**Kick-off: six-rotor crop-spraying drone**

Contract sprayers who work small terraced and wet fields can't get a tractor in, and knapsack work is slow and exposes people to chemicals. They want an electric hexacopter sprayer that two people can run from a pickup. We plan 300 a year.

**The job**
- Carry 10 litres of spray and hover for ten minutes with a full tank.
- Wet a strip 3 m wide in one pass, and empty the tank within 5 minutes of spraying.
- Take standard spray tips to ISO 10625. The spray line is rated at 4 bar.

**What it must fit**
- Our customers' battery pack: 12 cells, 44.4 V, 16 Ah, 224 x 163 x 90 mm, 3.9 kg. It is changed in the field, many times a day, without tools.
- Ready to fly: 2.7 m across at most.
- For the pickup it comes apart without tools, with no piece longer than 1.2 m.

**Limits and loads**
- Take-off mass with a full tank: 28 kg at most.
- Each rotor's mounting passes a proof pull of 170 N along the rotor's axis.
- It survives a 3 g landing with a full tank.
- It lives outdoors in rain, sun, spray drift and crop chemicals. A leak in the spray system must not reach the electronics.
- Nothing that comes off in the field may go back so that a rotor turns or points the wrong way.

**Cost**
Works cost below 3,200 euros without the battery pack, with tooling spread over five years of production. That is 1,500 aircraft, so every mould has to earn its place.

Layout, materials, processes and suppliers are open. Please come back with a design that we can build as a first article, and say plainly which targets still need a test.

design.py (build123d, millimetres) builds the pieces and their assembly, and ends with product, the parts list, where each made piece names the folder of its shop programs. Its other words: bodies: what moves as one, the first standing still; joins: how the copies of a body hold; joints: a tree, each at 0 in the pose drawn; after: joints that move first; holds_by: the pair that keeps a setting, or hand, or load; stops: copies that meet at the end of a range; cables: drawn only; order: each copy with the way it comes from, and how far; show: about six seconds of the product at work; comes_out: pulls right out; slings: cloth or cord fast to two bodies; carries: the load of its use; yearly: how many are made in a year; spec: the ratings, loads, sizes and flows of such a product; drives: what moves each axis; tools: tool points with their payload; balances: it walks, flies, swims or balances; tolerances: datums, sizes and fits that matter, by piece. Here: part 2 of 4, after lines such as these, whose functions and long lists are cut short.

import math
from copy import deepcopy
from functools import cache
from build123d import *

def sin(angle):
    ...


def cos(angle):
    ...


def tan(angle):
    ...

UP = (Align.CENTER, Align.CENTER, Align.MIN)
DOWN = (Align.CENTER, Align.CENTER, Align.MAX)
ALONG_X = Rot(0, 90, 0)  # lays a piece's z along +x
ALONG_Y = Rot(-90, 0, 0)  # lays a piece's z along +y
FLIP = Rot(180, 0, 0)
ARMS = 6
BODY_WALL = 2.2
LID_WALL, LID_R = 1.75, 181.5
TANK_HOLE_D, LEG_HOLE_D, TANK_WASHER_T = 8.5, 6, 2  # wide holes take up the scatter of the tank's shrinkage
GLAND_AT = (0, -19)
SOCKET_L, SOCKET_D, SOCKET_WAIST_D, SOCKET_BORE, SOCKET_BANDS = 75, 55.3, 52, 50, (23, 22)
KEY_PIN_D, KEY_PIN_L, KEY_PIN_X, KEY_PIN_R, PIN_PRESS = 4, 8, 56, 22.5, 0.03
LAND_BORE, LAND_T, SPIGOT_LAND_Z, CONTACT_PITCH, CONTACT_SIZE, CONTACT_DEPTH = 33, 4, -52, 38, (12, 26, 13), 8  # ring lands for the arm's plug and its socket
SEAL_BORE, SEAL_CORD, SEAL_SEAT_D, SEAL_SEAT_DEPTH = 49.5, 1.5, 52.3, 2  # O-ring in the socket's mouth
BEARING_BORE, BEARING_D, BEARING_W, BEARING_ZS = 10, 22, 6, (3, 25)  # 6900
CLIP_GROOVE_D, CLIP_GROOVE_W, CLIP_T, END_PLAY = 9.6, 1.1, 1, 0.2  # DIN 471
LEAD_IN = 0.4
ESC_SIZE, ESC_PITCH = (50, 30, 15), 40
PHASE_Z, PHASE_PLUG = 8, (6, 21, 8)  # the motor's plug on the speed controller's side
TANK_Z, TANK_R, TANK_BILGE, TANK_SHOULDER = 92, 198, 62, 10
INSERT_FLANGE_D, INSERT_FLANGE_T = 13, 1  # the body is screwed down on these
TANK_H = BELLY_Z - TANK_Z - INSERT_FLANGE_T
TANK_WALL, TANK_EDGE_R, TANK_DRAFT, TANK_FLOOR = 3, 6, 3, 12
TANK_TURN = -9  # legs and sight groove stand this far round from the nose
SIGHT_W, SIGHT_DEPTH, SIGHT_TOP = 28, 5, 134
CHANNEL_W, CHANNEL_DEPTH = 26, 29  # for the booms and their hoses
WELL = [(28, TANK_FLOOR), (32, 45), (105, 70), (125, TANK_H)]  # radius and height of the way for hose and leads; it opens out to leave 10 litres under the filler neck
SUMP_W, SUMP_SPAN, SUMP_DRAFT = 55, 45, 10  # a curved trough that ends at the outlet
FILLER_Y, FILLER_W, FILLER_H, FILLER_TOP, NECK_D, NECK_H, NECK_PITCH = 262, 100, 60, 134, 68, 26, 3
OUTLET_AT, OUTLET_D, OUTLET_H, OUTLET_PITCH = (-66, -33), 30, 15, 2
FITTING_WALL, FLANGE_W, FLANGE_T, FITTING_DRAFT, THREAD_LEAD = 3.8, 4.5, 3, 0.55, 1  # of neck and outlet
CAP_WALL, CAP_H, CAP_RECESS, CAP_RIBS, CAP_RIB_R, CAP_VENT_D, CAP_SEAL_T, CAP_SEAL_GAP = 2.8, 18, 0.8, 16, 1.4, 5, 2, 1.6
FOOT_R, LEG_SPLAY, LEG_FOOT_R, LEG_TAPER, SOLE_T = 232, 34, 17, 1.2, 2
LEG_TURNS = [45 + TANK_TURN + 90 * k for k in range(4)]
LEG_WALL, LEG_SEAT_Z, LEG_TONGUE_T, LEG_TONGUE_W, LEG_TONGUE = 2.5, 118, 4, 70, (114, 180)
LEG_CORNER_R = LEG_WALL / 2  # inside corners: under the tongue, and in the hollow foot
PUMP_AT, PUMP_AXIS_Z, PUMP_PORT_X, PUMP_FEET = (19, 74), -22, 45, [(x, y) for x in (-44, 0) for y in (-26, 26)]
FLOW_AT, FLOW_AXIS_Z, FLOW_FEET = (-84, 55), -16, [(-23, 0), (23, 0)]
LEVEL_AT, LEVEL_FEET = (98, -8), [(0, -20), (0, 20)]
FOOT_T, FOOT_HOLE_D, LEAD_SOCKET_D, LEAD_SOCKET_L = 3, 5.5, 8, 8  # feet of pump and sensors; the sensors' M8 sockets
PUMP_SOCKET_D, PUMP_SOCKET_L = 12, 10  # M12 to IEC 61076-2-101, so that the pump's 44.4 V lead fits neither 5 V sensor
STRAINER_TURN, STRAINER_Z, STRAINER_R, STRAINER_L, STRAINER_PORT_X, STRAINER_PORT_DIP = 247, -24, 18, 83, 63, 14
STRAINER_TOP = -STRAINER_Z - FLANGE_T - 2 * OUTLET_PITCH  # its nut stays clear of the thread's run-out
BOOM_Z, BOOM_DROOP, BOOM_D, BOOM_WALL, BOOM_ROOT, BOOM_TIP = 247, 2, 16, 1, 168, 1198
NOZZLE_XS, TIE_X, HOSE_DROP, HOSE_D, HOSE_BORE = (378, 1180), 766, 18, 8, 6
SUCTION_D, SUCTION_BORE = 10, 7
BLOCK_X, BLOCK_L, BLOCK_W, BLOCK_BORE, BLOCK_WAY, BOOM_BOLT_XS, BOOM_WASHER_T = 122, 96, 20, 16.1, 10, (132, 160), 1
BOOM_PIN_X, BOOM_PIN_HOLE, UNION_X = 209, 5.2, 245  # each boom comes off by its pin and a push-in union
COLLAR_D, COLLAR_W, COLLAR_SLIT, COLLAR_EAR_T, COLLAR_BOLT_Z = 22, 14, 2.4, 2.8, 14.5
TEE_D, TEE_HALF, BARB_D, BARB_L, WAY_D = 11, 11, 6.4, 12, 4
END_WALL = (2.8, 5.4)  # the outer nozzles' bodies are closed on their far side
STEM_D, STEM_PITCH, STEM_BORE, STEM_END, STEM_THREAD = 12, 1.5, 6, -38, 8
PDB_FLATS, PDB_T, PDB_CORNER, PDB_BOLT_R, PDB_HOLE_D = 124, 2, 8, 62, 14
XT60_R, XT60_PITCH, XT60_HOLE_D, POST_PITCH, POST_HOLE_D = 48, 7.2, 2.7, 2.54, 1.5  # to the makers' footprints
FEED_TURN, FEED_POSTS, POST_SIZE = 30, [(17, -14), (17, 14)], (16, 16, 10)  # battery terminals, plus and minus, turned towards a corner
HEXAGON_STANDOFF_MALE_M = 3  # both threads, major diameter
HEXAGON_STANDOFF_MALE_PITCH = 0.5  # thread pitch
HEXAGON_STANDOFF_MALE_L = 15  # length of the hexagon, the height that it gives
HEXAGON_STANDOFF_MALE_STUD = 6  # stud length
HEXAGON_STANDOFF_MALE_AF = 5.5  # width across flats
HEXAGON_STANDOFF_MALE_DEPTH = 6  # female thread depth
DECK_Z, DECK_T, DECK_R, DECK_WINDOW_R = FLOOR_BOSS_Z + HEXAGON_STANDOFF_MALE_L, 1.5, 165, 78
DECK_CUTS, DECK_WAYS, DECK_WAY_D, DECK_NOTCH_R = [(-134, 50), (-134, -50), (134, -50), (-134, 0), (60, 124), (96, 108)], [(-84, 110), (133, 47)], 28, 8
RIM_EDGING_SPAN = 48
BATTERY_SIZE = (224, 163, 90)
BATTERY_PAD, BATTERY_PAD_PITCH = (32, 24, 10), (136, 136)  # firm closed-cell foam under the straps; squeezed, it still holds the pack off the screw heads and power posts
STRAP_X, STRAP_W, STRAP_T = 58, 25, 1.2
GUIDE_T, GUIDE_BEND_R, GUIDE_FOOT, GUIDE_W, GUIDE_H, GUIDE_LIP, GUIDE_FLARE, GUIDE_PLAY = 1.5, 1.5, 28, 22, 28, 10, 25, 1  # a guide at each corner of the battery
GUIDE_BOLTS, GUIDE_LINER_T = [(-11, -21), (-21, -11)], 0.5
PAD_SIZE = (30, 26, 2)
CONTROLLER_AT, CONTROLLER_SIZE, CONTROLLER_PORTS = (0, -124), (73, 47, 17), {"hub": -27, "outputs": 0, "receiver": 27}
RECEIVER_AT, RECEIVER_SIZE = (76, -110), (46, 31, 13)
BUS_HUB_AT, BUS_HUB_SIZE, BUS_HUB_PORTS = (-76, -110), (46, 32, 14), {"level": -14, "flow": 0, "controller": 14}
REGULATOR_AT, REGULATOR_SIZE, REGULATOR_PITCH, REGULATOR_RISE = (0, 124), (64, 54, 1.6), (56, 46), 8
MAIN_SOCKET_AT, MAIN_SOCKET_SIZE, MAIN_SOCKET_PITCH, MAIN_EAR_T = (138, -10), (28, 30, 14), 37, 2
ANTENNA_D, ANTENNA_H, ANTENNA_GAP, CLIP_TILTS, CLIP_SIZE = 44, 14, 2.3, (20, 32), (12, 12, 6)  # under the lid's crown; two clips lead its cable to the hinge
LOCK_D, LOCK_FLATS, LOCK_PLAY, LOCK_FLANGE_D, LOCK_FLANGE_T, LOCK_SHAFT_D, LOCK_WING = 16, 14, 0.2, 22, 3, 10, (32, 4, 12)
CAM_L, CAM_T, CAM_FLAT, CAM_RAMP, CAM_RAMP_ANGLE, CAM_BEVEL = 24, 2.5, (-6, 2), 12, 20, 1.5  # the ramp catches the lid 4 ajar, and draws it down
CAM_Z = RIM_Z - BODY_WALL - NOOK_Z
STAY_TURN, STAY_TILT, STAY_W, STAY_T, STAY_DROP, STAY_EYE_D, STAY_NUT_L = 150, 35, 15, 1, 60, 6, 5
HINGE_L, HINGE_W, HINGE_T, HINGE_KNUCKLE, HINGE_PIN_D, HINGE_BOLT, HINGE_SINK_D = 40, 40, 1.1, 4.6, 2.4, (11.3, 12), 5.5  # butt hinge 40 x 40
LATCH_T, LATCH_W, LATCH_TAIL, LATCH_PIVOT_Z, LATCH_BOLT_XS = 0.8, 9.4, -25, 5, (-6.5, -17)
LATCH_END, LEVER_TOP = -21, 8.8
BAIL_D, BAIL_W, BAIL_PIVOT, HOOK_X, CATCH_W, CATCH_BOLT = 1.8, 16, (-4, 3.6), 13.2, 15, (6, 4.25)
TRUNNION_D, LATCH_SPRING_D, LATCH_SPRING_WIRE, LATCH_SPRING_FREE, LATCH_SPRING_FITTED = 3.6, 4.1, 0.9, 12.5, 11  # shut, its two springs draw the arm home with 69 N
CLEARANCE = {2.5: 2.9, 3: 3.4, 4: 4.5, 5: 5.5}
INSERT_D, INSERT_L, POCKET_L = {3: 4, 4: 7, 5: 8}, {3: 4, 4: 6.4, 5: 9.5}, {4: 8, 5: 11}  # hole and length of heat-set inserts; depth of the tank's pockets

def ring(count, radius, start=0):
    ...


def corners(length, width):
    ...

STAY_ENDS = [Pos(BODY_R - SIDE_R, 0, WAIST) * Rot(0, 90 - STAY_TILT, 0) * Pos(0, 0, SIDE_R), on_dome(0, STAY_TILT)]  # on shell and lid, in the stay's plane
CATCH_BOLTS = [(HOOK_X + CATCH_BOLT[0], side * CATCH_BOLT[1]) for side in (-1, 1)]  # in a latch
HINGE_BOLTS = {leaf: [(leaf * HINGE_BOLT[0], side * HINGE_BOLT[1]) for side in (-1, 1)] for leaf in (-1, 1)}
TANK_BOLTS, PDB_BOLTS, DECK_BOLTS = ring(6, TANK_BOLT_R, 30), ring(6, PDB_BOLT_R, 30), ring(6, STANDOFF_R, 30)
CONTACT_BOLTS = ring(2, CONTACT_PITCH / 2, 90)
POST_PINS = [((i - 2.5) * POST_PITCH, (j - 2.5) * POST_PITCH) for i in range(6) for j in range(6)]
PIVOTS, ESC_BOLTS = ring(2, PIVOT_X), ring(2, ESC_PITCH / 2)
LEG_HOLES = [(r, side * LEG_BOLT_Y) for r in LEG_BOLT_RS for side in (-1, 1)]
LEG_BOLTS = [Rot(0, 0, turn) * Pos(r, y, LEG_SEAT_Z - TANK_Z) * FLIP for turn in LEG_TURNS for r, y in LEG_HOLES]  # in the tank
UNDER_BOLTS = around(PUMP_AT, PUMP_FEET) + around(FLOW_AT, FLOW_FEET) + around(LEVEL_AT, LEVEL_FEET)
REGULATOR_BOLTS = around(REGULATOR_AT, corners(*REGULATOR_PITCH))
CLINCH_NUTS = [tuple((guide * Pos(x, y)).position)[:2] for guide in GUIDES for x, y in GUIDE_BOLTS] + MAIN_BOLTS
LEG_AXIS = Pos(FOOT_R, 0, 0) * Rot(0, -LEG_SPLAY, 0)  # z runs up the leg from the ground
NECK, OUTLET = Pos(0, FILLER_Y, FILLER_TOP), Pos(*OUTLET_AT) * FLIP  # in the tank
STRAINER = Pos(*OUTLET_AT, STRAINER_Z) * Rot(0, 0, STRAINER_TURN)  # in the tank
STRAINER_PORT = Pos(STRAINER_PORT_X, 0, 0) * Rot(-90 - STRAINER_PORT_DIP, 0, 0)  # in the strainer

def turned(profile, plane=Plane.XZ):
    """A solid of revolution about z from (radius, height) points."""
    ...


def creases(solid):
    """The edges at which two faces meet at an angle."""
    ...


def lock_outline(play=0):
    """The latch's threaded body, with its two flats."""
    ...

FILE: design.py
# ---- Tank
def tank_pockets():
    """The blind pockets for the inserts: (place with z out of the tank, thread)."""
    return [(Pos(x, y, TANK_H), 5) for x, y in TANK_BOLTS] + [(place, 5) for place in LEG_BOLTS] + [(Pos(x, y, TANK_FLOOR) * FLIP, 4) for x, y in UNDER_BOLTS]


def rounded_block(length, width, height, radius):
    with BuildPart() as block:
        Box(length, width, height)
        fillet(block.edges(), radius)
    return block.part


def drafted_block(length, width, height, radius):
    """Its top is at z = 0, and it widens downward."""
    with BuildPart() as block:
        with BuildSketch():
            Rectangle(length, width)
        extrude(amount=-height, taper=-TANK_DRAFT)
        fillet(block.edges() - block.edges().group_by(Axis.Z)[0], radius)
    return block.part


def tank_section(wall):
    with BuildSketch() as section:
        Polygon(*WELL[::-1], (TANK_R, TANK_FLOOR), (TANK_R, TANK_H), align=None)
        with BuildSketch(mode=Mode.INTERSECT) as bilge:
            Rectangle(TANK_R, 2 * TANK_H, align=Align.MIN)
            fillet(bilge.vertices().group_by(Axis.X)[-1].sort_by(Axis.Y)[0], TANK_BILGE)
        fillet([v for v in section.vertices() if abs(v.Y - TANK_BILGE) > 1], TANK_SHOULDER)
        if wall:
            offset(amount=-wall)
    return section.sketch


def sump(wall):
    radius, start = math.hypot(*OUTLET_AT), math.degrees(math.atan2(OUTLET_AT[1], OUTLET_AT[0]))
    with BuildPart() as trough:
        with BuildSketch(Plane.XY.offset(2 * TANK_FLOOR)):
            SlotArc(CenterArc((0, 0), radius, start, SUMP_SPAN, mode=Mode.PRIVATE), SUMP_W + 2 * TANK_FLOOR * tan(SUMP_DRAFT) - 2 * wall / cos(SUMP_DRAFT))
        extrude(amount=wall - 2 * TANK_FLOOR, taper=SUMP_DRAFT)
        fillet(trough.edges().group_by(Axis.Z)[0], TANK_EDGE_R - wall)
    return trough.part


@cache
def tank_skin(wall):
    """The tank as it leaves the mould, before its ports are cut, or the same shape so far inside it."""
    with BuildPart() as skin:
        with BuildSketch(Plane.XZ):
            add(tank_section(wall))
        revolve(axis=Axis.Z)
        add(sump(wall))
        fillet(creases(skin.part), 3 + wall)
        with BuildPart() as filler:  # behind the body, between the rear arms
            with BuildSketch(Plane.XY.offset(FILLER_TOP - wall)):
                with Locations((0, FILLER_Y - 40)):
                    SlotCenterToCenter(80, FILLER_W - 2 * wall, rotation=90)
            extrude(amount=2 * wall - FILLER_H)
            fillet(filler.edges().group_by(Axis.Z)[0], 30 - wall)
            fillet(filler.edges().group_by(Axis.Z)[-1], TANK_SHOULDER - wall)
        fillet(creases(skin.part), 5 + wall)
        with Locations(Pos(0, 0, TANK_H - CHANNEL_DEPTH - wall) * FLIP):  # channel for the booms and their hoses
            add(drafted_block(3 * TANK_R, CHANNEL_W + 2 * wall, 2 * CHANNEL_DEPTH, 6 + wall), mode=Mode.SUBTRACT)
        with Locations(*[Rot(0, 0, turn) * Pos(LEG_TONGUE[0] + 58, 0, LEG_SEAT_Z - TANK_Z + wall) for turn in LEG_TURNS]):  # seats of the legs
            add(drafted_block(120 + 2 * wall, LEG_TONGUE_W + 8 + 2 * wall, 40, 3 + wall), mode=Mode.SUBTRACT)
        with Locations(Rot(0, 0, TANK_TURN - 90) * Pos(TANK_R + 20 - SIGHT_DEPTH, 0, 0)):  # sight groove
            add(rounded_block(40 + 2 * wall, SIGHT_W + 2 * wall, 2 * (SIGHT_TOP + wall), SIGHT_DEPTH + 1 + wall), mode=Mode.SUBTRACT)
        fillet(creases(skin.part), TANK_EDGE_R - wall)
        for place, thread in tank_pockets():
            with BuildPart(mode=Mode.PRIVATE) as pin:
                Cylinder(INSERT_D[thread] / 2 + wall, 2 * (POCKET_L[thread] + wall))
                if wall:
                    fillet(pin.edges().filter_by(GeomType.CIRCLE), wall)
            with Locations(place):
                add(pin.part, mode=Mode.SUBTRACT)
    return skin.part


def make_tank():
    with BuildPart() as tank:
        add(tank_skin(0))
        add(tank_skin(TANK_WALL), mode=Mode.SUBTRACT)
        for port, d in ((NECK, NECK_D), (OUTLET, OUTLET_D)):
            with Locations(port):
                Cylinder(d / 2, 3 * TANK_WALL, mode=Mode.SUBTRACT)
    return tank.part


def weld_fitting(d, height, stock=0):
    """A threaded tube with a flange that is spin-welded to the tank."""
    r, lean = d / 2, tan(FITTING_DRAFT)
    bore = r - FITTING_WALL
    tube = [(r + stock + height * lean, FLANGE_T), (r + stock, height)] if stock else [(r, FLANGE_T), (r, height - THREAD_LEAD), (r - THREAD_LEAD, height)]
    return turned([(r - 0.5, -TANK_WALL), (r - 0.2, 0), (r + FLANGE_W, 0), (r + FLANGE_W - 0.05, FLANGE_T), *tube, (bore, height), (bore + (height + TANK_WALL) * lean, -TANK_WALL)])


def make_filler_neck():
    return weld_fitting(NECK_D, NECK_H)


def make_tank_outlet():
    return weld_fitting(OUTLET_D, OUTLET_H)


def make_fill_cap(bore=NECK_D, draft=0):  # z = 0 is the face that holds its seal
    outside = NECK_D / 2 + CAP_WALL
    with BuildPart() as cap:
        with Locations((0, 0, -CAP_H)):
            Cone(outside + 0.2, outside - 0.2, CAP_H + CAP_WALL, align=UP)
            fillet(cap.edges().group_by(Axis.Z)[-1], 2)
            with PolarLocations(outside, CAP_RIBS):  # finger ribs
                Cone(CAP_RIB_R, CAP_RIB_R - 0.4, CAP_H - 1, align=UP)
        with BuildSketch(Plane.XY.offset(-CAP_H)):
            Circle(bore / 2)
        extrude(amount=CAP_H, taper=draft, mode=Mode.SUBTRACT)  # M68 x 3
        Cone(NECK_D / 2 - FITTING_WALL, NECK_D / 2 - FITTING_WALL - CAP_RECESS, CAP_RECESS, align=UP, mode=Mode.SUBTRACT)  # inside the seal's land
        Cylinder(CAP_VENT_D / 2, CAP_WALL, align=UP, mode=Mode.SUBTRACT)
    return cap.part


def make_cap_seal():
    with BuildPart() as seal:
        Cylinder(NECK_D / 2 + 0.3, CAP_SEAL_T, align=DOWN)
        Cylinder(NECK_D / 2 - 6, CAP_SEAL_T, align=DOWN, mode=Mode.SUBTRACT)
    return seal.part


def leg_cone(wall, bottom, top):
    """The leg's taper along its own axis, between two heights above the ground."""
    with BuildPart() as cone:
        with Locations((0, 0, -15)):
            Cone(LEG_FOOT_R - wall, LEG_FOOT_R + 180 * tan(LEG_TAPER) - wall, 180, align=UP)
        split(bisect_by=Plane(LEG_AXIS.inverse() * Pos(0, 0, bottom)))
        split(bisect_by=Plane(LEG_AXIS.inverse() * Pos(0, 0, top)), keep=Keep.BOTTOM)
    return cone.part


def leg_holes():
    return [LEG_AXIS.inverse() * Pos(r, y, LEG_SEAT_Z) for r, y in LEG_HOLES]


@cache
def leg_blank():
    middle, length = sum(LEG_TONGUE) / 2, LEG_TONGUE[1] - LEG_TONGUE[0]
    with BuildPart() as leg:
        for drop in (0, LEG_TONGUE_T):  # the tongue's edges follow the leg's lean, with draft
            with BuildSketch(Plane(LEG_AXIS.inverse() * Pos(middle + drop * tan(LEG_SPLAY), 0, LEG_SEAT_Z - drop))):
                RectangleRounded(length - drop / 10, LEG_TONGUE_W - drop / 10, 8 - drop / 20)
        loft(ruled=True)
        add(leg_cone(0, SOLE_T, LEG_SEAT_Z - 1))
        fillet(leg.edges(Select.NEW), LEG_CORNER_R)
        add(leg_cone(LEG_WALL, SOLE_T + LEG_WALL, LEG_SEAT_Z + 1), mode=Mode.SUBTRACT)
        fillet(leg.faces().filter_by(GeomType.PLANE).sort_by(Axis.Z)[1].edges(), LEG_CORNER_R)
    return leg.part


def make_leg():
    with BuildPart() as leg:
        add(leg_blank())
        with Locations(*leg_holes()):
            Cylinder(LEG_HOLE_D / 2, 3 * LEG_TONGUE_T, mode=Mode.SUBTRACT)
    return leg.part


def make_sole():
    with BuildPart() as sole:
        with BuildSketch():
            SlotOverall(2 * LEG_FOOT_R / cos(LEG_SPLAY) - 2, 2 * LEG_FOOT_R - 2)
        extrude(amount=SOLE_T)
    return sole.part


# ---- Boom
def make_boom_tube():
    with BuildPart() as tube:
        with BuildSketch(Plane.YZ):
            Circle(BOOM_D / 2)
            Circle(BOOM_D / 2 - BOOM_WALL, mode=Mode.SUBTRACT)
        extrude(amount=BOOM_TIP - BOOM_ROOT)
        with Locations(Pos(BOOM_PIN_X - BOOM_ROOT, 0, 0) * ALONG_Y):
            Hole(BOOM_PIN_HOLE / 2)
    return tube.part


def make_boom_socket():
    with BuildPart() as block:
        Box(BLOCK_L, BLOCK_W, BLOCK_W, align=(Align.MIN, Align.CENTER, Align.CENTER))
        with Locations(Pos(BLOCK_L, 0, 0) * ALONG_X):
            CounterBoreHole(BLOCK_WAY / 2, BLOCK_BORE / 2, BLOCK_X + BLOCK_L - BOOM_ROOT)
            Cone(BLOCK_BORE / 2, BLOCK_BORE / 2 + LEAD_IN, LEAD_IN, align=DOWN, mode=Mode.SUBTRACT)
        with Locations(*[(x - BLOCK_X, 0) for x in BOOM_BOLT_XS]):  # M4
            Hole(2)
        with Locations(Pos(BOOM_PIN_X - BLOCK_X, 0, 0) * ALONG_Y):
            Hole(BOOM_PIN_HOLE / 2)
    return block.part


def nozzle_cores(wall=(0, 0)):
    """What the mould's slides form, with the way that each one draws; the two pins of the hose's way end at a wall between them."""
    hose, reach = Pos(0, 0, -HOSE_DROP) * ALONG_X, TEE_HALF + BARB_L
    with BuildPart() as collar:
        with Locations(ALONG_X):
            Cylinder(BOOM_D / 2 + 0.05, 3 * COLLAR_W)
        Box(3 * COLLAR_W, COLLAR_SLIT, COLLAR_BOLT_Z + 8, align=UP)
    ways = [turned([(0, x), (WAY_D / 2 - 0.3, x), (WAY_D / 2, way * reach), (0, way * reach)]).moved(hose) for way, x in ((1, wall[1]), (-1, wall[0]))]
    stem = turned([(0, -HOSE_DROP), (STEM_BORE / 2 - 0.3, -HOSE_DROP), (STEM_BORE / 2, STEM_END), (0, STEM_END)])
    return [(collar.part, "+X"), (ways[0], "+X"), (ways[1], "-X"), (stem, "-Z")]


def make_nozzle_body(wall=(0, 0)):
    reach = TEE_HALF + BARB_L
    half = [(TEE_D / 2, TEE_HALF - 0.3), (HOSE_BORE / 2, TEE_HALF), (HOSE_BORE / 2, reach - 4.2), (BARB_D / 2 + 0.2, reach - 4), (HOSE_BORE / 2 - 0.1, reach), (0, reach)]
    with BuildPart() as body:
        with Locations(ALONG_X):  # slit collar on the boom
            add(turned([(0, -COLLAR_W / 2), (BOOM_D / 2, -COLLAR_W / 2), (COLLAR_D / 2, 0.3 - COLLAR_W / 2), (COLLAR_D / 2, COLLAR_W / 2 - 0.3), (BOOM_D / 2, COLLAR_W / 2), (0, COLLAR_W / 2)]))
        with BuildSketch(Plane.XZ):
            with Locations((0, COLLAR_BOLT_Z - 4)):
                SlotCenterToCenter(8, 9, rotation=90)
        extrude(amount=COLLAR_SLIT / 2 + COLLAR_EAR_T, both=True, taper=2)
        with Locations(Pos(0, 0, -HOSE_DROP) * ALONG_X):  # hose tee with a barb at each end
            add(turned([(r, -z) for r, z in half[::-1]] + half))
        for xs, length, width in (((0,), COLLAR_W - 2, 3), ((-5.2, 5.2), 2.4, 8.4)):  # web from the collar to the tee, and a rib at each end of it
            with BuildSketch(Plane.XZ.shift_origin((0, 0, -BOOM_D / 2 - 1))):
                with Locations(*[(x, 0) for x in xs]):
                    Rectangle(length, HOSE_DROP - BOOM_D / 2 - 3, align=(Align.CENTER, Align.MAX))
            extrude(amount=width / 2, both=True, taper=1)
        add(turned([(0, -HOSE_DROP), (TEE_D / 2 - 0.5, -HOSE_DROP), (STEM_D / 2, -HOSE_DROP - 6), (STEM_D / 2, STEM_END + LEAD_IN), (STEM_D / 2 - LEAD_IN, STEM_END), (0, STEM_END)]))  # M12 x 1.5
        for core, _ in nozzle_cores(wall):
            add(core, mode=Mode.SUBTRACT)
        with Locations(Pos(0, 0, COLLAR_BOLT_Z) * ALONG_Y):
            Cylinder(CLEARANCE[3] / 2, COLLAR_D, mode=Mode.SUBTRACT)
    return body.part


def make_end_nozzle_body():  # from the same mould, with other pins
    return make_nozzle_body(END_WALL)


# ---- Deck and boards
def make_deck():
    with BuildPart() as deck:
        with BuildSketch():
            Circle(DECK_R)
            Circle(DECK_WINDOW_R, mode=Mode.SUBTRACT)
            with Locations(*DECK_CUTS):
                RectangleRounded(26, 36, 10, mode=Mode.SUBTRACT)
            with Locations(*DECK_WAYS):
                Circle(DECK_WAY_D / 2, mode=Mode.SUBTRACT)
            with Locations(*TANK_BOLTS):  # lets a key reach the tank screws
                Circle(DECK_NOTCH_R, mode=Mode.SUBTRACT)
            with Locations(*corners(2 * STRAP_X, BATTERY_SIZE[1] + STRAP_T)):
                SlotOverall(STRAP_W + 5, 4, mode=Mode.SUBTRACT)
            with Locations(REGULATOR_AT):
                RectangleRounded(40, 36, 10, mode=Mode.SUBTRACT)
            with Locations(*DECK_BOLTS):
                Circle(CLEARANCE[3] / 2, mode=Mode.SUBTRACT)
            with Locations(*CLINCH_NUTS, *REGULATOR_BOLTS):
                Circle(2.1, mode=Mode.SUBTRACT)
        extrude(amount=DECK_T)
    return deck.part


def make_battery_guide():  # its origin is the corner of the battery's room
    t, bend = GUIDE_T, GUIDE_BEND_R
    lip, knee = Vector(sin(GUIDE_FLARE), cos(GUIDE_FLARE)) * GUIDE_LIP, Vector(0, GUIDE_H)
    outer_knee = knee + Vector(t, -t * tan(GUIDE_FLARE / 2))
    with BuildPart() as wall:
        with BuildSketch(Plane.XZ.offset(GUIDE_FOOT - GUIDE_W)) as side:
            Polygon((-GUIDE_FOOT, 0), (t, 0), outer_knee, knee + lip + Vector(cos(GUIDE_FLARE), -sin(GUIDE_FLARE)) * t, knee + lip, knee, (0, t), (-GUIDE_FOOT, t), align=None)
            for corner, radius in (((0, t), bend), ((t, 0), bend + t), (knee, bend + t), (outer_knee, bend)):
                fillet(side.vertices().sort_by_distance(Vector(corner))[0], radius)
        extrude(amount=GUIDE_W)
    with BuildPart() as guide:
        add(wall.part)
        mirror(about=Plane((0, 0, 0), z_dir=(1, -1, 0)))
        with Locations(*GUIDE_BOLTS):
            Hole(CLEARANCE[3] / 2)
    return guide.part


def pad(size):
    with BuildPart() as foam:
        with BuildSketch():
            RectangleRounded(size[0], size[1], 3)
        extrude(amount=size[2])
    return foam.part


def make_battery_pad():
    return pad(BATTERY_PAD)


def make_damping_pad():
    return pad(PAD_SIZE)


def make_distribution_board():
    with BuildPart() as board:
        with BuildSketch() as plan:
            RegularPolygon(PDB_FLATS / 2, ARMS, major_radius=False, rotation=30)
            fillet(plan.vertices(), PDB_CORNER)
            with Locations(GLAND_AT):
                Circle(PDB_HOLE_D / 2, mode=Mode.SUBTRACT)
            with Locations(*PDB_BOLTS):
                Circle(1.6, mode=Mode.SUBTRACT)
            with PolarLocations(XT60_R, ARMS), Locations(*ring(2, XT60_PITCH / 2, 90)):
                Circle(XT60_HOLE_D / 2, mode=Mode.SUBTRACT)
            with Locations(Rot(0, 0, FEED_TURN)), Locations(*FEED_POSTS):
                with Locations(*POST_PINS):
                    Circle(POST_HOLE_D / 2, mode=Mode.SUBTRACT)
        extrude(amount=PDB_T)
    return board.part


def make_regulator_board():
    with BuildPart() as board:
        with BuildSketch():
            RectangleRounded(*REGULATOR_SIZE[:2], 3)
            with Locations(*corners(*REGULATOR_PITCH)):
                Circle(1.6, mode=Mode.SUBTRACT)
        extrude(amount=REGULATOR_SIZE[2])
    return board.part


# ---- Bought: fasteners and bearings
BUTTON_HEAD = {2.5: (4.7, 1.4, 1.5), 3: (5.7, 1.65, 2), 4: (7.6, 2.2, 2.5), 5: (9.5, 2.75, 3), 8: (14, 4.4, 5)}  # ISO 7380: diameter, height, key
CAP_HEAD = {3: (5.5, 3, 2.5), 4: (7, 4, 3)}  # ISO 4762


def socket_screw(d, length, head, key):
    with BuildPart() as screw:
        add(turned([(0, -length), (0.38 * d, -length), (d / 2, 0.12 * d - length), (d / 2, 0), *head, (0, head[-1][1])]))
        with BuildSketch(Plane.XY.offset(head[-1][1])):
            RegularPolygon(key / 2, 6, major_radius=False)
        extrude(amount=-0.55 * head[-1][1], mode=Mode.SUBTRACT)
    return screw.part


@cache
def make_button_screw(d=3, length=6):
    across, high, key = BUTTON_HEAD[d]
    return socket_screw(d, length, [(across / 2, 0), (across / 2, 0.15 * high), (0.45 * across, 0.4 * high), (0.27 * across, high)], key)


@cache
def make_cap_screw(d=3, length=10):
    across, high, key = CAP_HEAD[d]
    return socket_screw(d, length, [(across / 2, 0), (across / 2, 0.9 * high), (0.45 * across, high)], key)


def make_tapping_screw():  # 2.9 x 9.5
    with BuildPart() as screw:
        add(turned([(0, -9.5), (0.3, -9.5), (1.45, -7.2), (1.45, 0), (2.75, 0), (2.75, 1.4), (1.8, 2.4), (0, 2.4)]))
        with Locations((0, 0, 2.4)):
            Box(2.8, 0.7, 2.4, mode=Mode.SUBTRACT)
            Box(0.7, 2.8, 2.4, mode=Mode.SUBTRACT)
    return screw.part


def make_countersunk_screw():  # ISO 7046 M3 x 8; z = 0 is the top of its head
    with BuildPart() as screw:
        add(turned([(0, -8), (1.15, -8), (1.5, -7.65), (1.5, 1.5 - HINGE_SINK_D / 2), (HINGE_SINK_D / 2, 0), (0, 0)]))
        Box(2.6, 0.7, 2, mode=Mode.SUBTRACT)
        Box(0.7, 2.6, 2, mode=Mode.SUBTRACT)
    return screw.part


def sleeve(bore, outside, bottom, top):
    return turned([(bore / 2, bottom), (outside / 2, bottom), (outside / 2, top), (bore / 2, top)])


def hexagon(flats, height):
    with BuildPart() as prism:
        with BuildSketch():
            RegularPolygon(flats / 2, 6, major_radius=False)
        extrude(amount=height)
    return prism.part


@cache
def make_insert(d=3):  # drawn at its hole's size, without the knurls that melt their way in
    return sleeve(d, INSERT_D[d], -INSERT_L[d], 0)


def make_flanged_insert():  # M5
    with BuildPart() as insert:
        add([make_insert(5), sleeve(5, INSERT_FLANGE_D, 0, INSERT_FLANGE_T)])
    return insert.part


def make_lock_nut():  # M3
    with BuildPart() as nut:
        add(hexagon(5.5, 2.4))
        with Locations((0, 0, 2.4)):
            Cone(2.6, 2.2, 1.6, align=UP)
        Hole(1.5)
    return nut.part


def make_hexagon_standoff_male_standoff():
    up, down = (Align.CENTER, Align.CENTER, Align.MIN), (Align.CENTER, Align.CENTER, Align.MAX)
    with BuildPart() as standoff:
        Cylinder(0.59 * HEXAGON_STANDOFF_MALE_AF, HEXAGON_STANDOFF_MALE_L, align=up)
        chamfer(standoff.edges().filter_by(GeomType.CIRCLE), 0.08 * HEXAGON_STANDOFF_MALE_AF)  # turned ends, which cut the hexagon's corners
        with BuildSketch():
            RegularPolygon(HEXAGON_STANDOFF_MALE_AF / 2, 6, major_radius=False, rotation=30)
        extrude(amount=HEXAGON_STANDOFF_MALE_L, mode=Mode.INTERSECT)
        with Locations((0, 0, HEXAGON_STANDOFF_MALE_L)):
            Cylinder(HEXAGON_STANDOFF_MALE_M / 2, HEXAGON_STANDOFF_MALE_DEPTH, align=down, mode=Mode.SUBTRACT)  # female thread, at its major diameter
        Cylinder(HEXAGON_STANDOFF_MALE_M / 2 - 0.65 * HEXAGON_STANDOFF_MALE_PITCH, 1.5 * HEXAGON_STANDOFF_MALE_PITCH, align=down)  # undercut
        with Locations((0, 0, -1.5 * HEXAGON_STANDOFF_MALE_PITCH)):
            Cylinder(HEXAGON_STANDOFF_MALE_M / 2, HEXAGON_STANDOFF_MALE_STUD - 1.5 * HEXAGON_STANDOFF_MALE_PITCH, align=down)  # stud
        chamfer(standoff.edges().group_by(Axis.Z)[0], 0.6 * HEXAGON_STANDOFF_MALE_PITCH)
    return standoff.part


def make_clinch_nut():
    return turned([(1.5, -0.9), (2.1, -0.9), (2.1, 0), (3.15, 0), (3.15, 1.5), (1.5, 1.5)])


def make_pin(d=KEY_PIN_D, length=KEY_PIN_L):
    return turned([(0, 0), (0.4 * d, 0), (d / 2, 0.1 * d), (d / 2, length - 0.1 * d), (0.4 * d, length), (0, length)])


def make_arm_seal():
    with BuildPart() as seal:
        Torus((SEAL_BORE + SEAL_CORD) / 2, SEAL_CORD / 2)
    return seal.part


def make_boom_pin():  # detent pin 5 x 20; its ring is drawn fast to it
    with BuildPart() as pin:
        add(turned([(0, -26), (1.75, -26), (2.5, -25.25), (2.5, 0), (4, 0), (4, 2), (2.5, 2), (2.5, 10), (0, 10)]))
        with Locations((1.95, 0, -21)):  # sprung ball
            Sphere(1)
        with Locations(Pos(0, 0, 17.5) * Rot(90, 0, 0)):
            Torus(10.25, 0.75)
    return pin.part


def make_bearing_inner():
    return sleeve(BEARING_BORE, 13.8, 0, BEARING_W)


def make_bearing_outer():
    r = BEARING_D / 2
    return turned([(7.2, 0), (r - 0.3, 0), (r, 0.3), (r, BEARING_W - 0.3), (r - 0.3, BEARING_W), (7.2, BEARING_W)])


def make_circlip():
    inner = CLIP_GROOVE_D / 2
    with BuildPart() as clip:
        with BuildSketch():
            with Locations((0, 0.35)):
                Circle(inner + 1.45)
            with Locations((-2.7, -5), (2.7, -5)):  # lugs
                Circle(1.5)
                Circle(0.6, mode=Mode.SUBTRACT)
            Circle(inner, mode=Mode.SUBTRACT)
            Rectangle(2.3, 10, align=(Align.CENTER, Align.MAX), mode=Mode.SUBTRACT)
        extrude(amount=CLIP_T)
    return clip.part


# ---- Bought: hinge and latches
HINGE_PIN = Pos(0, 0, HINGE_KNUCKLE / 2)
BAIL_LEGS = [Pos(BAIL_PIVOT[0] - TRUNNION_D / 2, side * (BAIL_W - BAIL_D) / 2, BAIL_PIVOT[1]) * Rot(0, -90, 0) for side in (-1, 1)]  # where the springs begin, with z toward their far ends


def hinge_leaf(side, knuckles):
    inner, pitch = HINGE_KNUCKLE / 2 + 0.2, HINGE_W / 3
    with BuildPart() as leaf:
        with BuildSketch():
            with Locations((side * (HINGE_L / 2 + inner) / 2, 0)):
                RectangleRounded(HINGE_L / 2 - inner, HINGE_W, 0.5)
        extrude(amount=HINGE_T)
        for k in knuckles:
            with Locations((side * inner, k * pitch, 0)):
                Box(2 * inner, pitch - 0.15, HINGE_T, align=UP)
            with Locations(HINGE_PIN * Pos(0, k * pitch, 0) * ALONG_Y):
                Cylinder(HINGE_KNUCKLE / 2, pitch - 0.15)
        with Locations(*[(x, y, HINGE_T) for x, y in HINGE_BOLTS[side]]):
            CounterSinkHole(1.65, HINGE_SINK_D / 2, counter_sink_angle=90)
    return leaf.part


def make_hinge_fixed_leaf():
    with BuildPart() as leaf:
        add(hinge_leaf(-1, (-1, 1)))
        with Locations(HINGE_PIN * ALONG_Y):
            Cylinder(HINGE_PIN_D / 2, HINGE_W - 1)
    return leaf.part


def make_hinge_moving_leaf():
    with BuildPart() as leaf:
        add(hinge_leaf(1, (0,)))
        with Locations(HINGE_PIN * ALONG_Y):
            Cylinder(HINGE_PIN_D / 2 + 0.03, HINGE_W, mode=Mode.SUBTRACT)
    return leaf.part


def make_latch_base():
    wide, ear = LATCH_W - 2 * LATCH_T - 0.3, 2.7
    with BuildPart() as base:
        with Locations(((LATCH_END + ear) / 2, 0, 0)):
            Box(ear - LATCH_END, wide, LATCH_T, align=UP)
        with BuildSketch(Plane.XZ):
            with Locations((0, LATCH_PIVOT_Z)):
                Circle(ear)
            Rectangle(2 * ear, LATCH_PIVOT_Z, align=(Align.CENTER, Align.MIN))
        extrude(amount=wide / 2, both=True)
        with Locations((0, 0, LATCH_T)):
            Box(3 * ear, wide - 2 * LATCH_T, 10, align=UP, mode=Mode.SUBTRACT)
        with Locations(*[(x, 0) for x in LATCH_BOLT_XS]):
            Hole(1.35)
        with Locations(*[(LATCH_END + 1, side * (wide - LATCH_T) / 2) for side in (-1, 1)]):  # the shut lever lies on these lugs
            Box(2, LATCH_T, LEVER_TOP - LATCH_T, align=UP)
        with BuildSketch(Plane.XZ):  # safety catch: a spring tongue that snaps over the lever, and is pressed aside to free it
            with Locations((LATCH_END, 0)):
                Polygon((0, 0), (0.35, 0), (0.35, LEVER_TOP + 2.2), (0, LEVER_TOP + 2.2), (-0.6, LEVER_TOP + 0.4), (-0.6, LEVER_TOP + 0.1), (0, LEVER_TOP + 0.1), align=None)
        extrude(amount=1.8, both=True)
        with Locations(Pos(0, 0, LATCH_PIVOT_Z) * ALONG_Y):  # rivet
            Cylinder(1, LATCH_W + 1)
    return base.part


def make_latch_lever():
    top = LEVER_TOP
    with BuildPart() as lever:
        with BuildSketch(Plane.XZ):
            Polygon((3, 2), (3, top), (LATCH_TAIL + 3, top), (LATCH_TAIL, top + 1.4), (LATCH_TAIL, top + 0.6), (LATCH_TAIL + 3, top - LATCH_T - 0.2), (-6, 1.8), align=None)
        extrude(amount=LATCH_W / 2, both=True)
        with Locations((0, 0, top - LATCH_T)):
            Box(-2 * LATCH_TAIL, LATCH_W - 2 * LATCH_T, top, align=DOWN, mode=Mode.SUBTRACT)
        with Locations(*[(x, 0) for x in LATCH_BOLT_XS]):  # ways for the screws and their key
            Hole(2.7)
        with Locations(Pos(0, 0, LATCH_PIVOT_Z) * ALONG_Y):
            Cylinder(1.05, 2 * LATCH_W, mode=Mode.SUBTRACT)
        with Locations((LATCH_END + 2, 0, top)):  # window for the safety catch
            Box(4.1, 4, 3, mode=Mode.SUBTRACT)
        for side in (-1, 1):  # trunnions, through which the bail's legs slide
            with Locations(Pos(BAIL_PIVOT[0], side * (LATCH_W - LATCH_T) / 2, BAIL_PIVOT[1]) * Rot(-90 * side, 0, 0)):
                Cylinder(TRUNNION_D / 2, (BAIL_W - LATCH_W + LATCH_T) / 2 + 1, align=UP)
        with Locations(*[leg * Pos(0, 0, -TRUNNION_D / 2) for leg in BAIL_LEGS]):
            Cylinder(BAIL_D / 2 + 0.05, 2 * TRUNNION_D, mode=Mode.SUBTRACT)
    return lever.part

def bent(points, radius, outside, bore=0):
    """Wire or hose along straights and bends."""
    with BuildPart() as run:
        with BuildLine() as path:
            FilletPolyline(*points, radius=radius)
        with BuildSketch(Plane(points[0], z_dir=Vector(points[1]) - Vector(points[0]))):
            Circle(outside / 2)
            if bore:
                Circle(bore / 2, mode=Mode.SUBTRACT)
        sweep(path=path.line)
    return run.part


def make_latch_bail():
    y, z, end = (BAIL_W - BAIL_D) / 2, BAIL_PIVOT[1], HOOK_X + BAIL_D / 2
    x = BAIL_PIVOT[0] - TRUNNION_D / 2 - LATCH_SPRING_FITTED
    with BuildPart() as bail:
        add(bent([(x, -y, z), (end, -y, z), (end, y, z), (x, y, z)], 1.5, BAIL_D))
        with Locations(*[leg * Pos(0, 0, LATCH_SPRING_FITTED) for leg in BAIL_LEGS]):  # caps behind the springs
            Cylinder(LATCH_SPRING_D / 2, 1.2, align=UP)
    return bail.part


def make_latch_spring():  # drawn as the room it fills
    return sleeve(LATCH_SPRING_D - 2 * LATCH_SPRING_WIRE, LATCH_SPRING_D, 0, LATCH_SPRING_FITTED)


def make_catch_plate():  # in the latch's frame
    with BuildPart() as plate:
        with BuildSketch():
            with Locations((HOOK_X + 4.7, 0)):
                RectangleRounded(9.4, CATCH_W - 0.4, 1.2)
            with Locations(*CATCH_BOLTS):
                Circle(1.35, mode=Mode.SUBTRACT)
        extrude(amount=LATCH_T)
        with BuildSketch(Plane.XZ):
            with Locations((HOOK_X, 0)):
                Polygon((1, 0), (1, LATCH_T), (0, LATCH_T), (0, 4.6), (1.4, 6), (0.8, 6.6), (-LATCH_T, 4.9), (-LATCH_T, 0), align=None)
        extrude(amount=3.75, both=True)
    return plate.part


LOCK_NIB, LOCK_SQUARE, LOCK_NUT_T, LOCK_SEAL_T = (8, 3, 1.5), 6, 3, 0.7


def make_lock_housing():  # z = 0 is the floor of the lid's recess; the spring and the detents inside are left off
    with BuildPart() as housing:
        with Locations((0, 0, LOCK_SEAL_T)):
            Cylinder(LOCK_FLANGE_D / 2, LOCK_FLANGE_T - LOCK_SEAL_T, align=UP)
        chamfer(housing.edges().group_by(Axis.Z)[-1], 0.8)
        extrude(lock_outline().moved(Pos(0, 0, LOCK_SEAL_T)), amount=CAM_Z - LOCK_SEAL_T + 0.05)  # M16 x 1
        Hole(LOCK_SHAFT_D / 2 + 0.03)
        with BuildSketch(Plane.XY.offset(LOCK_FLANGE_T)):  # the ends of this pocket stop the wing
            Circle(LOCK_NIB[0] + 0.5)
            with Locations((-LOCK_NIB[1] / 2, LOCK_NIB[1] / 2)):
                Rectangle(LOCK_FLANGE_D, LOCK_FLANGE_D, align=(Align.MIN, Align.MAX), mode=Mode.INTERSECT)
        extrude(amount=-LOCK_NIB[2] - 0.2, mode=Mode.SUBTRACT)
    return housing.part


def make_lock_ring():
    with BuildPart() as nut:
        add(hexagon(20, LOCK_NUT_T))
        Hole(LOCK_D / 2)
    return nut.part


def make_lock_wing():
    with BuildPart() as wing:
        add(turned([(0, CAM_Z), (LOCK_SHAFT_D / 2, CAM_Z), (LOCK_SHAFT_D / 2, LOCK_FLANGE_T), (LOCK_FLANGE_D / 2 - 1, LOCK_FLANGE_T), (LOCK_FLANGE_D / 2 - 2, LOCK_FLANGE_T + 2), (0, LOCK_FLANGE_T + 2)]))
        with Locations((0, 0, LOCK_FLANGE_T + 1 + LOCK_WING[2] / 2)):
            add(rounded_block(*LOCK_WING, 1.5))
        with Locations((LOCK_NIB[0] / 2, 0, LOCK_FLANGE_T)):
            Box(*LOCK_NIB, align=DOWN)
        with Locations((0, 0, CAM_Z)):  # square drive, tapped M4
            Box(LOCK_SQUARE, LOCK_SQUARE, CAM_T, align=DOWN)
        with Locations((0, 0, CAM_Z - CAM_T)):
            Cylinder(2, 10, align=UP, mode=Mode.SUBTRACT)
    return wing.part


def make_lock_cam():
    toe = (CAM_FLAT[1] + CAM_RAMP, CAM_Z - CAM_RAMP * tan(CAM_RAMP_ANGLE))
    top = [(CAM_FLAT[0], CAM_Z), (CAM_FLAT[1], CAM_Z), toe]
    with BuildPart() as cam:
        with BuildSketch(Plane.YZ.offset(CAM_L)):
            Polygon(*top, *[(y, z - CAM_T) for y, z in top[::-1]], align=None)
        extrude(amount=LOCK_D / 2 - CAM_L)
        tip = cam.faces().sort_by(Axis.X)[-1]
        chamfer([edge for edge in tip.edges() if edge.distance_to((CAM_L, *top[1])) < 0.01], CAM_BEVEL)
        with Locations((0, 0, CAM_Z)):
            Box(LOCK_D, -2 * CAM_FLAT[0], CAM_T, align=DOWN)
            Box(LOCK_SQUARE + 0.05, LOCK_SQUARE + 0.05, CAM_T, align=DOWN, mode=Mode.SUBTRACT)
    return cam.part


def make_lid_stay():  # it hangs in a loop while the lid is shut, and is taut when that stands open
    shell, lid = [end * Pos(0, 0, -wall - STAY_T / 2) for end, wall in zip(STAY_ENDS, (BODY_WALL, LID_WALL))]
    (a, b), (e, f) = [[(point.X, point.Z) for point in ((end * Pos(x, 0, 0)).position for x in xs)] for end, xs in ((shell, (-7, 12)), (lid, (12, -7)))]
    with BuildPart() as stay:
        with BuildSketch(Plane.XZ):
            with BuildLine():
                FilletPolyline(a, b, (b[0] - 12, STAY_DROP), (e[0], STAY_DROP), e, f, radius=4)
                offset(amount=STAY_T / 2)
            make_face()
        extrude(amount=STAY_W / 2, both=True)
        with Locations(shell, lid):
            Cylinder(STAY_EYE_D / 2, 3 * STAY_T, mode=Mode.SUBTRACT)
    return stay.part


def make_stay_nut():  # a threaded eyelet in each end of the stay; z = 0 bears on the wall
    r = STAY_EYE_D / 2
    return turned([(1.5, 0), (r, 0), (r, STAY_T), (r + 1.5, STAY_T), (r + 1.5, STAY_T + 0.8), (2.5, STAY_T + 0.8), (2.5, STAY_NUT_L), (1.5, STAY_NUT_L)])


# ---- Bought: electrics
def case(size, corner=3, edge=1):
    with BuildPart() as box:
        with BuildSketch():
            RectangleRounded(size[0], size[1], corner)
        extrude(amount=size[2])
        chamfer(box.edges().group_by(Axis.Z)[-1], edge)
    return box.part


def ported(size, ports):
    """A cased unit with keyed sockets at (x, y, turn) on its sides."""
    with BuildPart() as unit:
        add(case(size))
        with Locations(*[Pos(x, y, size[2] / 2) * Rot(0, 0, turn) for x, y, turn in ports]):
            Box(3, 10, 6)
    return unit.part


def make_flight_controller():
    return ported(CONTROLLER_SIZE, [(x, -CONTROLLER_SIZE[1] / 2, 90) for x in CONTROLLER_PORTS.values()])


def make_receiver():
    return ported(RECEIVER_SIZE, [(0, -RECEIVER_SIZE[1] / 2, 90)])


def make_bus_hub():
    x, y = BUS_HUB_SIZE[0] / 2, BUS_HUB_SIZE[1] / 2
    return ported(BUS_HUB_SIZE, [(-x, 6, 0), (-x, -6, 0), *[(port, -y, 90) for port in BUS_HUB_PORTS.values()]])


def make_antenna():
    with BuildPart() as puck:
        Cylinder(ANTENNA_D / 2, ANTENNA_H, align=UP)
        fillet(puck.edges().group_by(Axis.Z)[-1], 6)
    return puck.part


def make_cable_clip():  # z = 0 is its sticky face
    with BuildPart() as clip:
        Box(*CLIP_SIZE[:2], 1.5, align=DOWN)
        Box(5, 6, CLIP_SIZE[2], align=DOWN)
        with Locations(Pos(0, 0, -3.3) * ALONG_X):
            Hole(1.6)
    return clip.part


def make_speed_controller():
    with BuildPart() as unit:
        add(case(ESC_SIZE))
        with Locations(*ESC_BOLTS):  # M3
            Cylinder(1.5, 6, align=UP, mode=Mode.SUBTRACT)
        with Locations((-4, 0, ESC_SIZE[2])):
            with GridLocations(0, 5, 1, 5):
                Box(30, 2.4, 6, mode=Mode.SUBTRACT)
        with Locations(PHASE_SOCKET * Pos(-5.5, 0, 0)):
            add(keyed(PHASE_PLUG, -1), mode=Mode.SUBTRACT)
    return unit.part


PHASE_SOCKET = Pos(0, ESC_SIZE[1] / 2, PHASE_Z) * Rot(0, 0, 90)  # its x points out of the side


def make_phase_plug():
    with BuildPart() as plug:
        add(keyed(PHASE_PLUG))
        add(keyed((2, *PHASE_PLUG[1:]), 0.5))  # seal
        with Locations((-5, 0, 0)):
            add(keyed(PHASE_PLUG, -0.98))
    return plug.part


def make_deck_edging():  # z = 0 is the deck's top
    r = DECK_WAY_D / 2
    return turned([(r - 1, 1), (r + 2, 1), (r + 2, 0), (r, 0), (r, -DECK_T), (r + 2, -DECK_T), (r + 2, -DECK_T - 1), (r - 1, -DECK_T - 1)])


def make_rim_edging():  # z = 0 is the deck's top
    r = DECK_R
    with BuildPart() as edging:
        with BuildSketch(Plane.XZ.rotated((0, 0, -RIM_EDGING_SPAN / 2))):
            Polygon((r + 1, 1), (r - 2, 1), (r - 2, 0), (r, 0), (r, -DECK_T), (r - 2, -DECK_T), (r - 2, -DECK_T - 1), (r + 1, -DECK_T - 1), align=None)
        revolve(axis=Axis.Z, revolution_arc=RIM_EDGING_SPAN)
    return edging.part


def make_battery():
    with BuildPart() as pack:
        Box(*BATTERY_SIZE, align=UP)
        fillet(pack.edges().filter_by(Axis.X), 4)
        chamfer(pack.faces().filter_by(Axis.X).edges(), 2)
        with BuildSketch(Plane.YZ):  # carrying loop
            with Locations((0, BATTERY_SIZE[2])):
                RectangleRounded(110, 50, 20)
                RectangleRounded(107, 47, 18.5, mode=Mode.SUBTRACT)
        extrude(amount=10, both=True)
    return pack.part


def make_guide_liner():  # a rubber strip up a guide's wall and lip, which keeps the metal off the pack's skin
    t, radius = GUIDE_LINER_T, GUIDE_BEND_R + GUIDE_T
    lip, knee = Vector(sin(GUIDE_FLARE), cos(GUIDE_FLARE)) * GUIDE_LIP, Vector(0, GUIDE_H)
    inner_knee = knee + Vector(-t, t * tan(GUIDE_FLARE / 2))
    with BuildPart() as liner:
        with BuildSketch(Plane.XZ) as side:
            Polygon((-t, radius), (0, radius), knee, knee + lip, knee + lip + Vector(-cos(GUIDE_FLARE), sin(GUIDE_FLARE)) * t, inner_knee, align=None)
            for corner, r in ((knee, radius), (inner_knee, radius + t)):
                fillet(side.vertices().sort_by_distance(corner)[0], r)
        extrude(amount=GUIDE_W / 2, both=True)
    return liner.part


def make_battery_strap():  # z = 0 is the deck's underside
    high = DECK_T + BATTERY_PAD[2] + BATTERY_SIZE[2]
    with BuildPart() as strap:
        with BuildSketch(Plane.YZ) as loop:
            with Locations((0, high / 2)):
                Rectangle(BATTERY_SIZE[1] + 2 * STRAP_T, high + 2 * STRAP_T)
                Rectangle(BATTERY_SIZE[1], high, mode=Mode.SUBTRACT)
            fillet(loop.vertices().group_by(Axis.Y)[-2], 4)
            fillet(loop.vertices().group_by(Axis.Y)[-1], 4 + STRAP_T)
        extrude(amount=STRAP_W / 2, both=True)
        with Locations((0, -30, high + STRAP_T)):  # cam buckle
            Box(STRAP_W + 6, 26, 5, align=UP)
    return strap.part


def keyed(size, grow=0):
    """An XT plug's outline, with two corners cut, from x = 0 to its length."""
    length, half, high = size[0], size[1] / 2 + grow, size[2] / 2 + grow
    with BuildPart() as block:
        with BuildSketch(Plane.YZ):
            Polygon((-half, -high), (half - 2, -high), (half, 2 - high), (half, high - 2), (half - 2, high), (-half, high), align=None)
        extrude(amount=length)
    return block.part


XT60_SIZE = (16, 15.5, 8)


def xt_socket(size):
    """Its mouth is at x = 0 and looks along +x."""
    with BuildPart() as socket:
        with Locations((-size[0], 0, size[2] / 2)):
            add(keyed(size))
        with Locations((-7, 0, size[2] / 2)):
            add(keyed(size, -1), mode=Mode.SUBTRACT)
    return socket.part


def xt_plug(size):
    with BuildPart() as plug:
        with Locations((0, 0, size[2] / 2)):
            add(keyed(size))
        with Locations((-6.5, 0, size[2] / 2)):
            add(keyed(size, -0.98))
    return plug.part


def make_arm_socket_xt60():
    with BuildPart() as socket:
        add(xt_socket(XT60_SIZE))
        with Locations((XT60_R - PDB_FLATS / 2, 0)), Locations(*ring(2, XT60_PITCH / 2, 90)):
            Cylinder(XT60_HOLE_D / 2 - 0.15, PDB_T + 1, align=DOWN)
    return socket.part


def contact_flange():
    with BuildPart() as flange:
        with BuildSketch():
            SlotCenterToCenter(CONTACT_PITCH, 8, rotation=90)
            with Locations(*CONTACT_BOLTS):
                Circle(CLEARANCE[3] / 2, mode=Mode.SUBTRACT)
        extrude(amount=-CONTACT_FLANGE_T)
    return flange.part


def contact_block(start, end, grow=0):
    return keyed((end - start, *CONTACT_SIZE[1:]), grow).moved(Pos(0, 0, start) * Rot(0, -90, 0))


CONTACT_FLANGE_T, CONTACT_TAIL = 2, 6  # the tail is potted, where the leads leave
CONTACT_NOSE = SOCKET_L + SPIGOT_LAND_Z - CONTACT_SIZE[0] + CONTACT_DEPTH


def make_joint_socket():  # the live side, with sunk contacts; z = 0 lies on the back of the arm socket's land
    with BuildPart() as socket:
        add([contact_flange(), contact_block(-CONTACT_TAIL, LAND_T), contact_block(LAND_T, CONTACT_NOSE, -1.3)])
    return socket.part


def make_joint_plug():  # z = 0 lies on the front of the spigot's land
    with BuildPart() as plug:
        add([contact_flange(), contact_block(-CONTACT_SIZE[0], CONTACT_TAIL)])
        add(contact_block(-CONTACT_SIZE[0], CONTACT_DEPTH + 1 - CONTACT_SIZE[0], -1), mode=Mode.SUBTRACT)
    return plug.part


MAIN_SIZE = (MAIN_SOCKET_SIZE[1], MAIN_SOCKET_SIZE[0], MAIN_SOCKET_SIZE[2])


def make_main_socket():
    with BuildPart() as socket:
        with BuildSketch():
            with Locations((-MAIN_SIZE[0] / 2, 0)):
                SlotCenterToCenter(MAIN_SOCKET_PITCH, 8, rotation=90)
                with Locations(*ring(2, MAIN_SOCKET_PITCH / 2, 90)):
                    Circle(CLEARANCE[3] / 2, mode=Mode.SUBTRACT)
        extrude(amount=MAIN_EAR_T)
        add(xt_socket(MAIN_SIZE))
    return socket.part


def make_power_post():  # the corners of its pins bite into the plated holes; they are drawn round and at the holes' size
    with BuildPart() as post:
        Box(*POST_SIZE, align=UP)
        with Locations((0, 0, POST_SIZE[2])):
            Hole(4, POST_SIZE[2] - 1.5)  # M8
        with Locations(*POST_PINS):
            Cylinder(POST_HOLE_D / 2, PDB_T + 1, align=DOWN)
    return post.part


LUG_T, LUG_L, LUG_R, LUG_TURN = 1.2, 24, 3.6, 12


def make_ring_lug():
    with BuildPart() as lug:
        with BuildSketch():
            with Locations((3.5, 0)):
                SlotOverall(22, 15)
            Circle(4.2, mode=Mode.SUBTRACT)
        extrude(amount=LUG_T)
        with Locations(Pos(12, 0, LUG_R) * ALONG_X):
            Cylinder(LUG_R, LUG_L - 12, align=UP)
    return lug.part


def make_gland():  # M16, thread towards -z
    with BuildPart() as gland:
        add(hexagon(19, 3.5))
        add(turned([(0, -8), (8, -8), (8, 0), (7.6, 0), (7.6, 5.5), (10.6, 5.5), (10.6, 19), (7.6, 25), (0, 25)]))
        Hole(5)
    return gland.part


def make_gland_nut():
    with BuildPart() as nut:
        add(hexagon(22, 5))
        Hole(8)
    return nut.part


# ---- Bought: pump and plumbing
def push_in(hose, bore, start, end):
    """A push-in port along z: its outside, and the way through it from z = 0."""
    outside = turned([(0, start), (hose / 2 + 3, start), (hose / 2 + 3, end - 3), (hose / 2 + 1.2, end - 3), (hose / 2 + 1.2, end - 1.5), (hose / 2 + 2.6, end - 1.5), (hose / 2 + 2.6, end), (0, end)])
    return outside, turned([(0, 0), (bore / 2, 0), (bore / 2, end - PORT_DEPTH), (hose / 2, end - PORT_DEPTH), (hose / 2, end), (0, end)])


def with_ports(solid, ports):
    """ports: (place, hose, bore, start, end)."""
    with BuildPart() as unit:
        add(solid)
        for part, mode in ((0, Mode.ADD), (1, Mode.SUBTRACT)):
            for place, *sizes in ports:
                add(push_in(*sizes)[part].moved(place), mode=mode)
    return unit.part


def feet(points):
    """A flange under z = 0 that takes M4 screws at these points."""
    xs, ys = zip(*points)
    with BuildPart() as flange:
        with BuildSketch():
            with Locations(((min(xs) + max(xs)) / 2, (min(ys) + max(ys)) / 2)):
                RectangleRounded(max(xs) - min(xs) + 11, max(ys) - min(ys) + 11, 5)
            with Locations(*points):
                Circle(FOOT_HOLE_D / 2, mode=Mode.SUBTRACT)
        extrude(amount=-FOOT_T)
    return flange.part


def lead_socket(d=LEAD_SOCKET_D, length=LEAD_SOCKET_L):
    """A keyed round socket along z, by which the lead of a unit on the tank comes off."""
    return turned([(0, -3), (d / 2, -3), (d / 2, length), (0, length)])


PORT_DEPTH, PUMP_PORT_END, FLOW_PORT_END, STRAINER_PORT_END, TEE_PORT_END, UNION_PORT_END = 12, 34, 31, 29, 20, 16
PUMP_LEAD, FLOW_LEAD, LEVEL_LEAD = Pos(-22, -20, PUMP_AXIS_Z) * Rot(90, 0, 0), Rot(0, 0, -45) * Pos(16, 0, -9) * ALONG_X, Pos(-14, 0, -7.5) * Rot(0, -90, 0)
PUMP_SHAFT, PUMP_HEAD = Pos(0, 0, PUMP_AXIS_Z) * ALONG_X, Pos(PUMP_PORT_X, 0, PUMP_AXIS_Z)


def make_pump_body():
    with BuildPart() as pump:
        add(feet(PUMP_FEET))
        with Locations(PUMP_SHAFT):
            add(turned([(0, -56), (17, -56), (20, -53), (20, 8), (0, 8)]))
        with Locations((34, 0, PUMP_AXIS_Z)):  # crank case and valve head
            add(rounded_block(52, 42, 40, 4))
        with Locations(PUMP_SHAFT * Pos(0, 0, 60)):  # bypass valve
            Cylinder(8, 9, align=UP)
        add(lead_socket(PUMP_SOCKET_D, PUMP_SOCKET_L).moved(PUMP_LEAD))
        with Locations(PUMP_SHAFT):
            add(turned([(0, -56), (4.05, -56), (4.05, -44), (11.5, -44), (11.5, -4), (4.05, -4), (4.05, 12), (10, 12), (10, 24), (0, 24)]), mode=Mode.SUBTRACT)
    return with_ports(pump.part, [(PUMP_HEAD * Rot(90, 0, 0), SUCTION_D, SUCTION_BORE, 15, PUMP_PORT_END), (PUMP_HEAD * ALONG_Y, HOSE_D, HOSE_BORE, 15, PUMP_PORT_END)])


def make_pump_rotor():  # magnet rotor, shaft and eccentric
    with BuildPart() as rotor:
        add(turned([(0, -55), (4, -55), (4, -43.9), (11, -43.9), (11, -4.1), (4, -4.1), (4, 14), (0, 14)]))
        with Locations((1.5, 0, 14)):
            Cylinder(7, 8, align=UP)
    return rotor.part


def make_flow_sensor():
    with BuildPart() as sensor:
        add(feet(FLOW_FEET))
        Cylinder(16, 27, align=DOWN)
        add(lead_socket().moved(FLOW_LEAD))
    return with_ports(sensor.part, [(Pos(0, 0, FLOW_AXIS_Z) * Rot(way * 90, 0, 0), HOSE_D, HOSE_BORE, 10, FLOW_PORT_END) for way in (1, -1)])


def make_level_sensor():
    with BuildPart() as sensor:
        add(feet(LEVEL_FEET))
        Cylinder(14, 14, align=DOWN)
        fillet(sensor.edges().group_by(Axis.Z)[0], 2)
        add(lead_socket().moved(LEVEL_LEAD))
    return sensor.part


def make_strainer():
    top = STRAINER_TOP
    with BuildPart() as strainer:
        with Locations((0, 0, -STRAINER_R)):
            Cylinder(STRAINER_R + 1, STRAINER_R + top, align=UP)
            fillet(strainer.edges().group_by(Axis.Z)[0], 6)
        with Locations(ALONG_X):
            Cylinder(STRAINER_R - 2, STRAINER_L - 12, align=UP)
        with BuildPart(mode=Mode.PRIVATE) as cap:
            Cylinder(STRAINER_R, 12, align=DOWN)
            fillet(cap.edges().group_by(Axis.Z)[-1], 5)
        with Locations(Pos(STRAINER_L, 0, 0) * ALONG_X):
            add(cap.part)
        with Locations((0, 0, -STRAINER_Z - OUTLET_H)):
            Cylinder(OUTLET_D / 2, OUTLET_H, align=UP, mode=Mode.SUBTRACT)  # M30 x 2
        with Locations((0, 0, -6)):
            Cylinder(OUTLET_D / 2 - 6, top, align=UP, mode=Mode.SUBTRACT)
        with Locations(ALONG_X):
            add(turned([(0, 0), (6, 0), (6, 22), (12.5, 22), (12.5, STRAINER_L - 5), (0, STRAINER_L - 5)]), mode=Mode.SUBTRACT)
    return with_ports(strainer.part, [(STRAINER_PORT, SUCTION_D, SUCTION_BORE, 13, STRAINER_PORT_END)])


def make_strainer_screen():  # the mesh is drawn as its frame
    with BuildPart() as screen:
        add([sleeve(16, 18, 22, STRAINER_L - 5), sleeve(16, 25, 22, 24), sleeve(16, 25, STRAINER_L - 7, STRAINER_L - 5)])
        with Locations((0, 0, (STRAINER_L + 17) / 2)):
            with PolarLocations(8.5, 6):
                Box(4, 6, STRAINER_L - 35, mode=Mode.SUBTRACT)
    return screen.part


def make_tee():
    with BuildPart() as knot:
        Box(15, 15, 15)
        fillet(knot.edges(), 3)
    places = [Rot(0, way * (90 + BOOM_DROOP), 0) for way in (1, -1)] + [FLIP]
    return with_ports(knot.part, [(place, HOSE_D, HOSE_BORE, 0, TEE_PORT_END) for place in places])


def make_hose_union():
    return with_ports(turned([(0, -3), (6, -3), (6, 3), (0, 3)]), [(place, HOSE_D, HOSE_BORE, 2, UNION_PORT_END) for place in (Location(), FLIP)])


def at(frame, x=0, y=0, z=0):
    return tuple((frame * Pos(x, y, z)).position)


def make_suction_hose():  # in the tank's frame
    port, (x, y), z = STRAINER * STRAINER_PORT, PUMP_AT, TANK_FLOOR + PUMP_AXIS_Z
    x += PUMP_PORT_X
    return bent([at(port, z=STRAINER_PORT_END - PORT_DEPTH), at(port, z=55), (30, -150, -37), (x, -90, z), (x, y - PUMP_PORT_END + PORT_DEPTH, z)], 30, SUCTION_D, SUCTION_BORE)


def make_pump_hose():
    x, rear = PUMP_AT[0] + PUMP_PORT_X, 132
    return bent([(x, PUMP_AT[1] + PUMP_PORT_END - PORT_DEPTH, PUMP_AXIS_Z), (x, rear, PUMP_AXIS_Z), (FLOW_AT[0], rear, FLOW_AXIS_Z),
                 (FLOW_AT[0], FLOW_AT[1] + FLOW_PORT_END - PORT_DEPTH, FLOW_AXIS_Z)], 23, HOSE_D, HOSE_BORE)


TEE_Z = BOOM_Z - HOSE_DROP / cos(BOOM_DROOP)


def make_riser_hose():
    (x, y), z = FLOW_AT, FLOW_AXIS_Z
    return bent([(x, y - FLOW_PORT_END + PORT_DEPTH, z), (x, 0, z), (0, 0, z), (0, 0, TEE_Z - TANK_Z - TANK_FLOOR - TEE_PORT_END + PORT_DEPTH)], 23, HOSE_D, HOSE_BORE)


FEED_HOSE = (TEE_PORT_END - PORT_DEPTH + HOSE_DROP * tan(BOOM_DROOP), UNION_X - UNION_PORT_END + PORT_DEPTH)
INNER_HOSE = (UNION_X + UNION_PORT_END - PORT_DEPTH, NOZZLE_XS[0] - TEE_HALF)
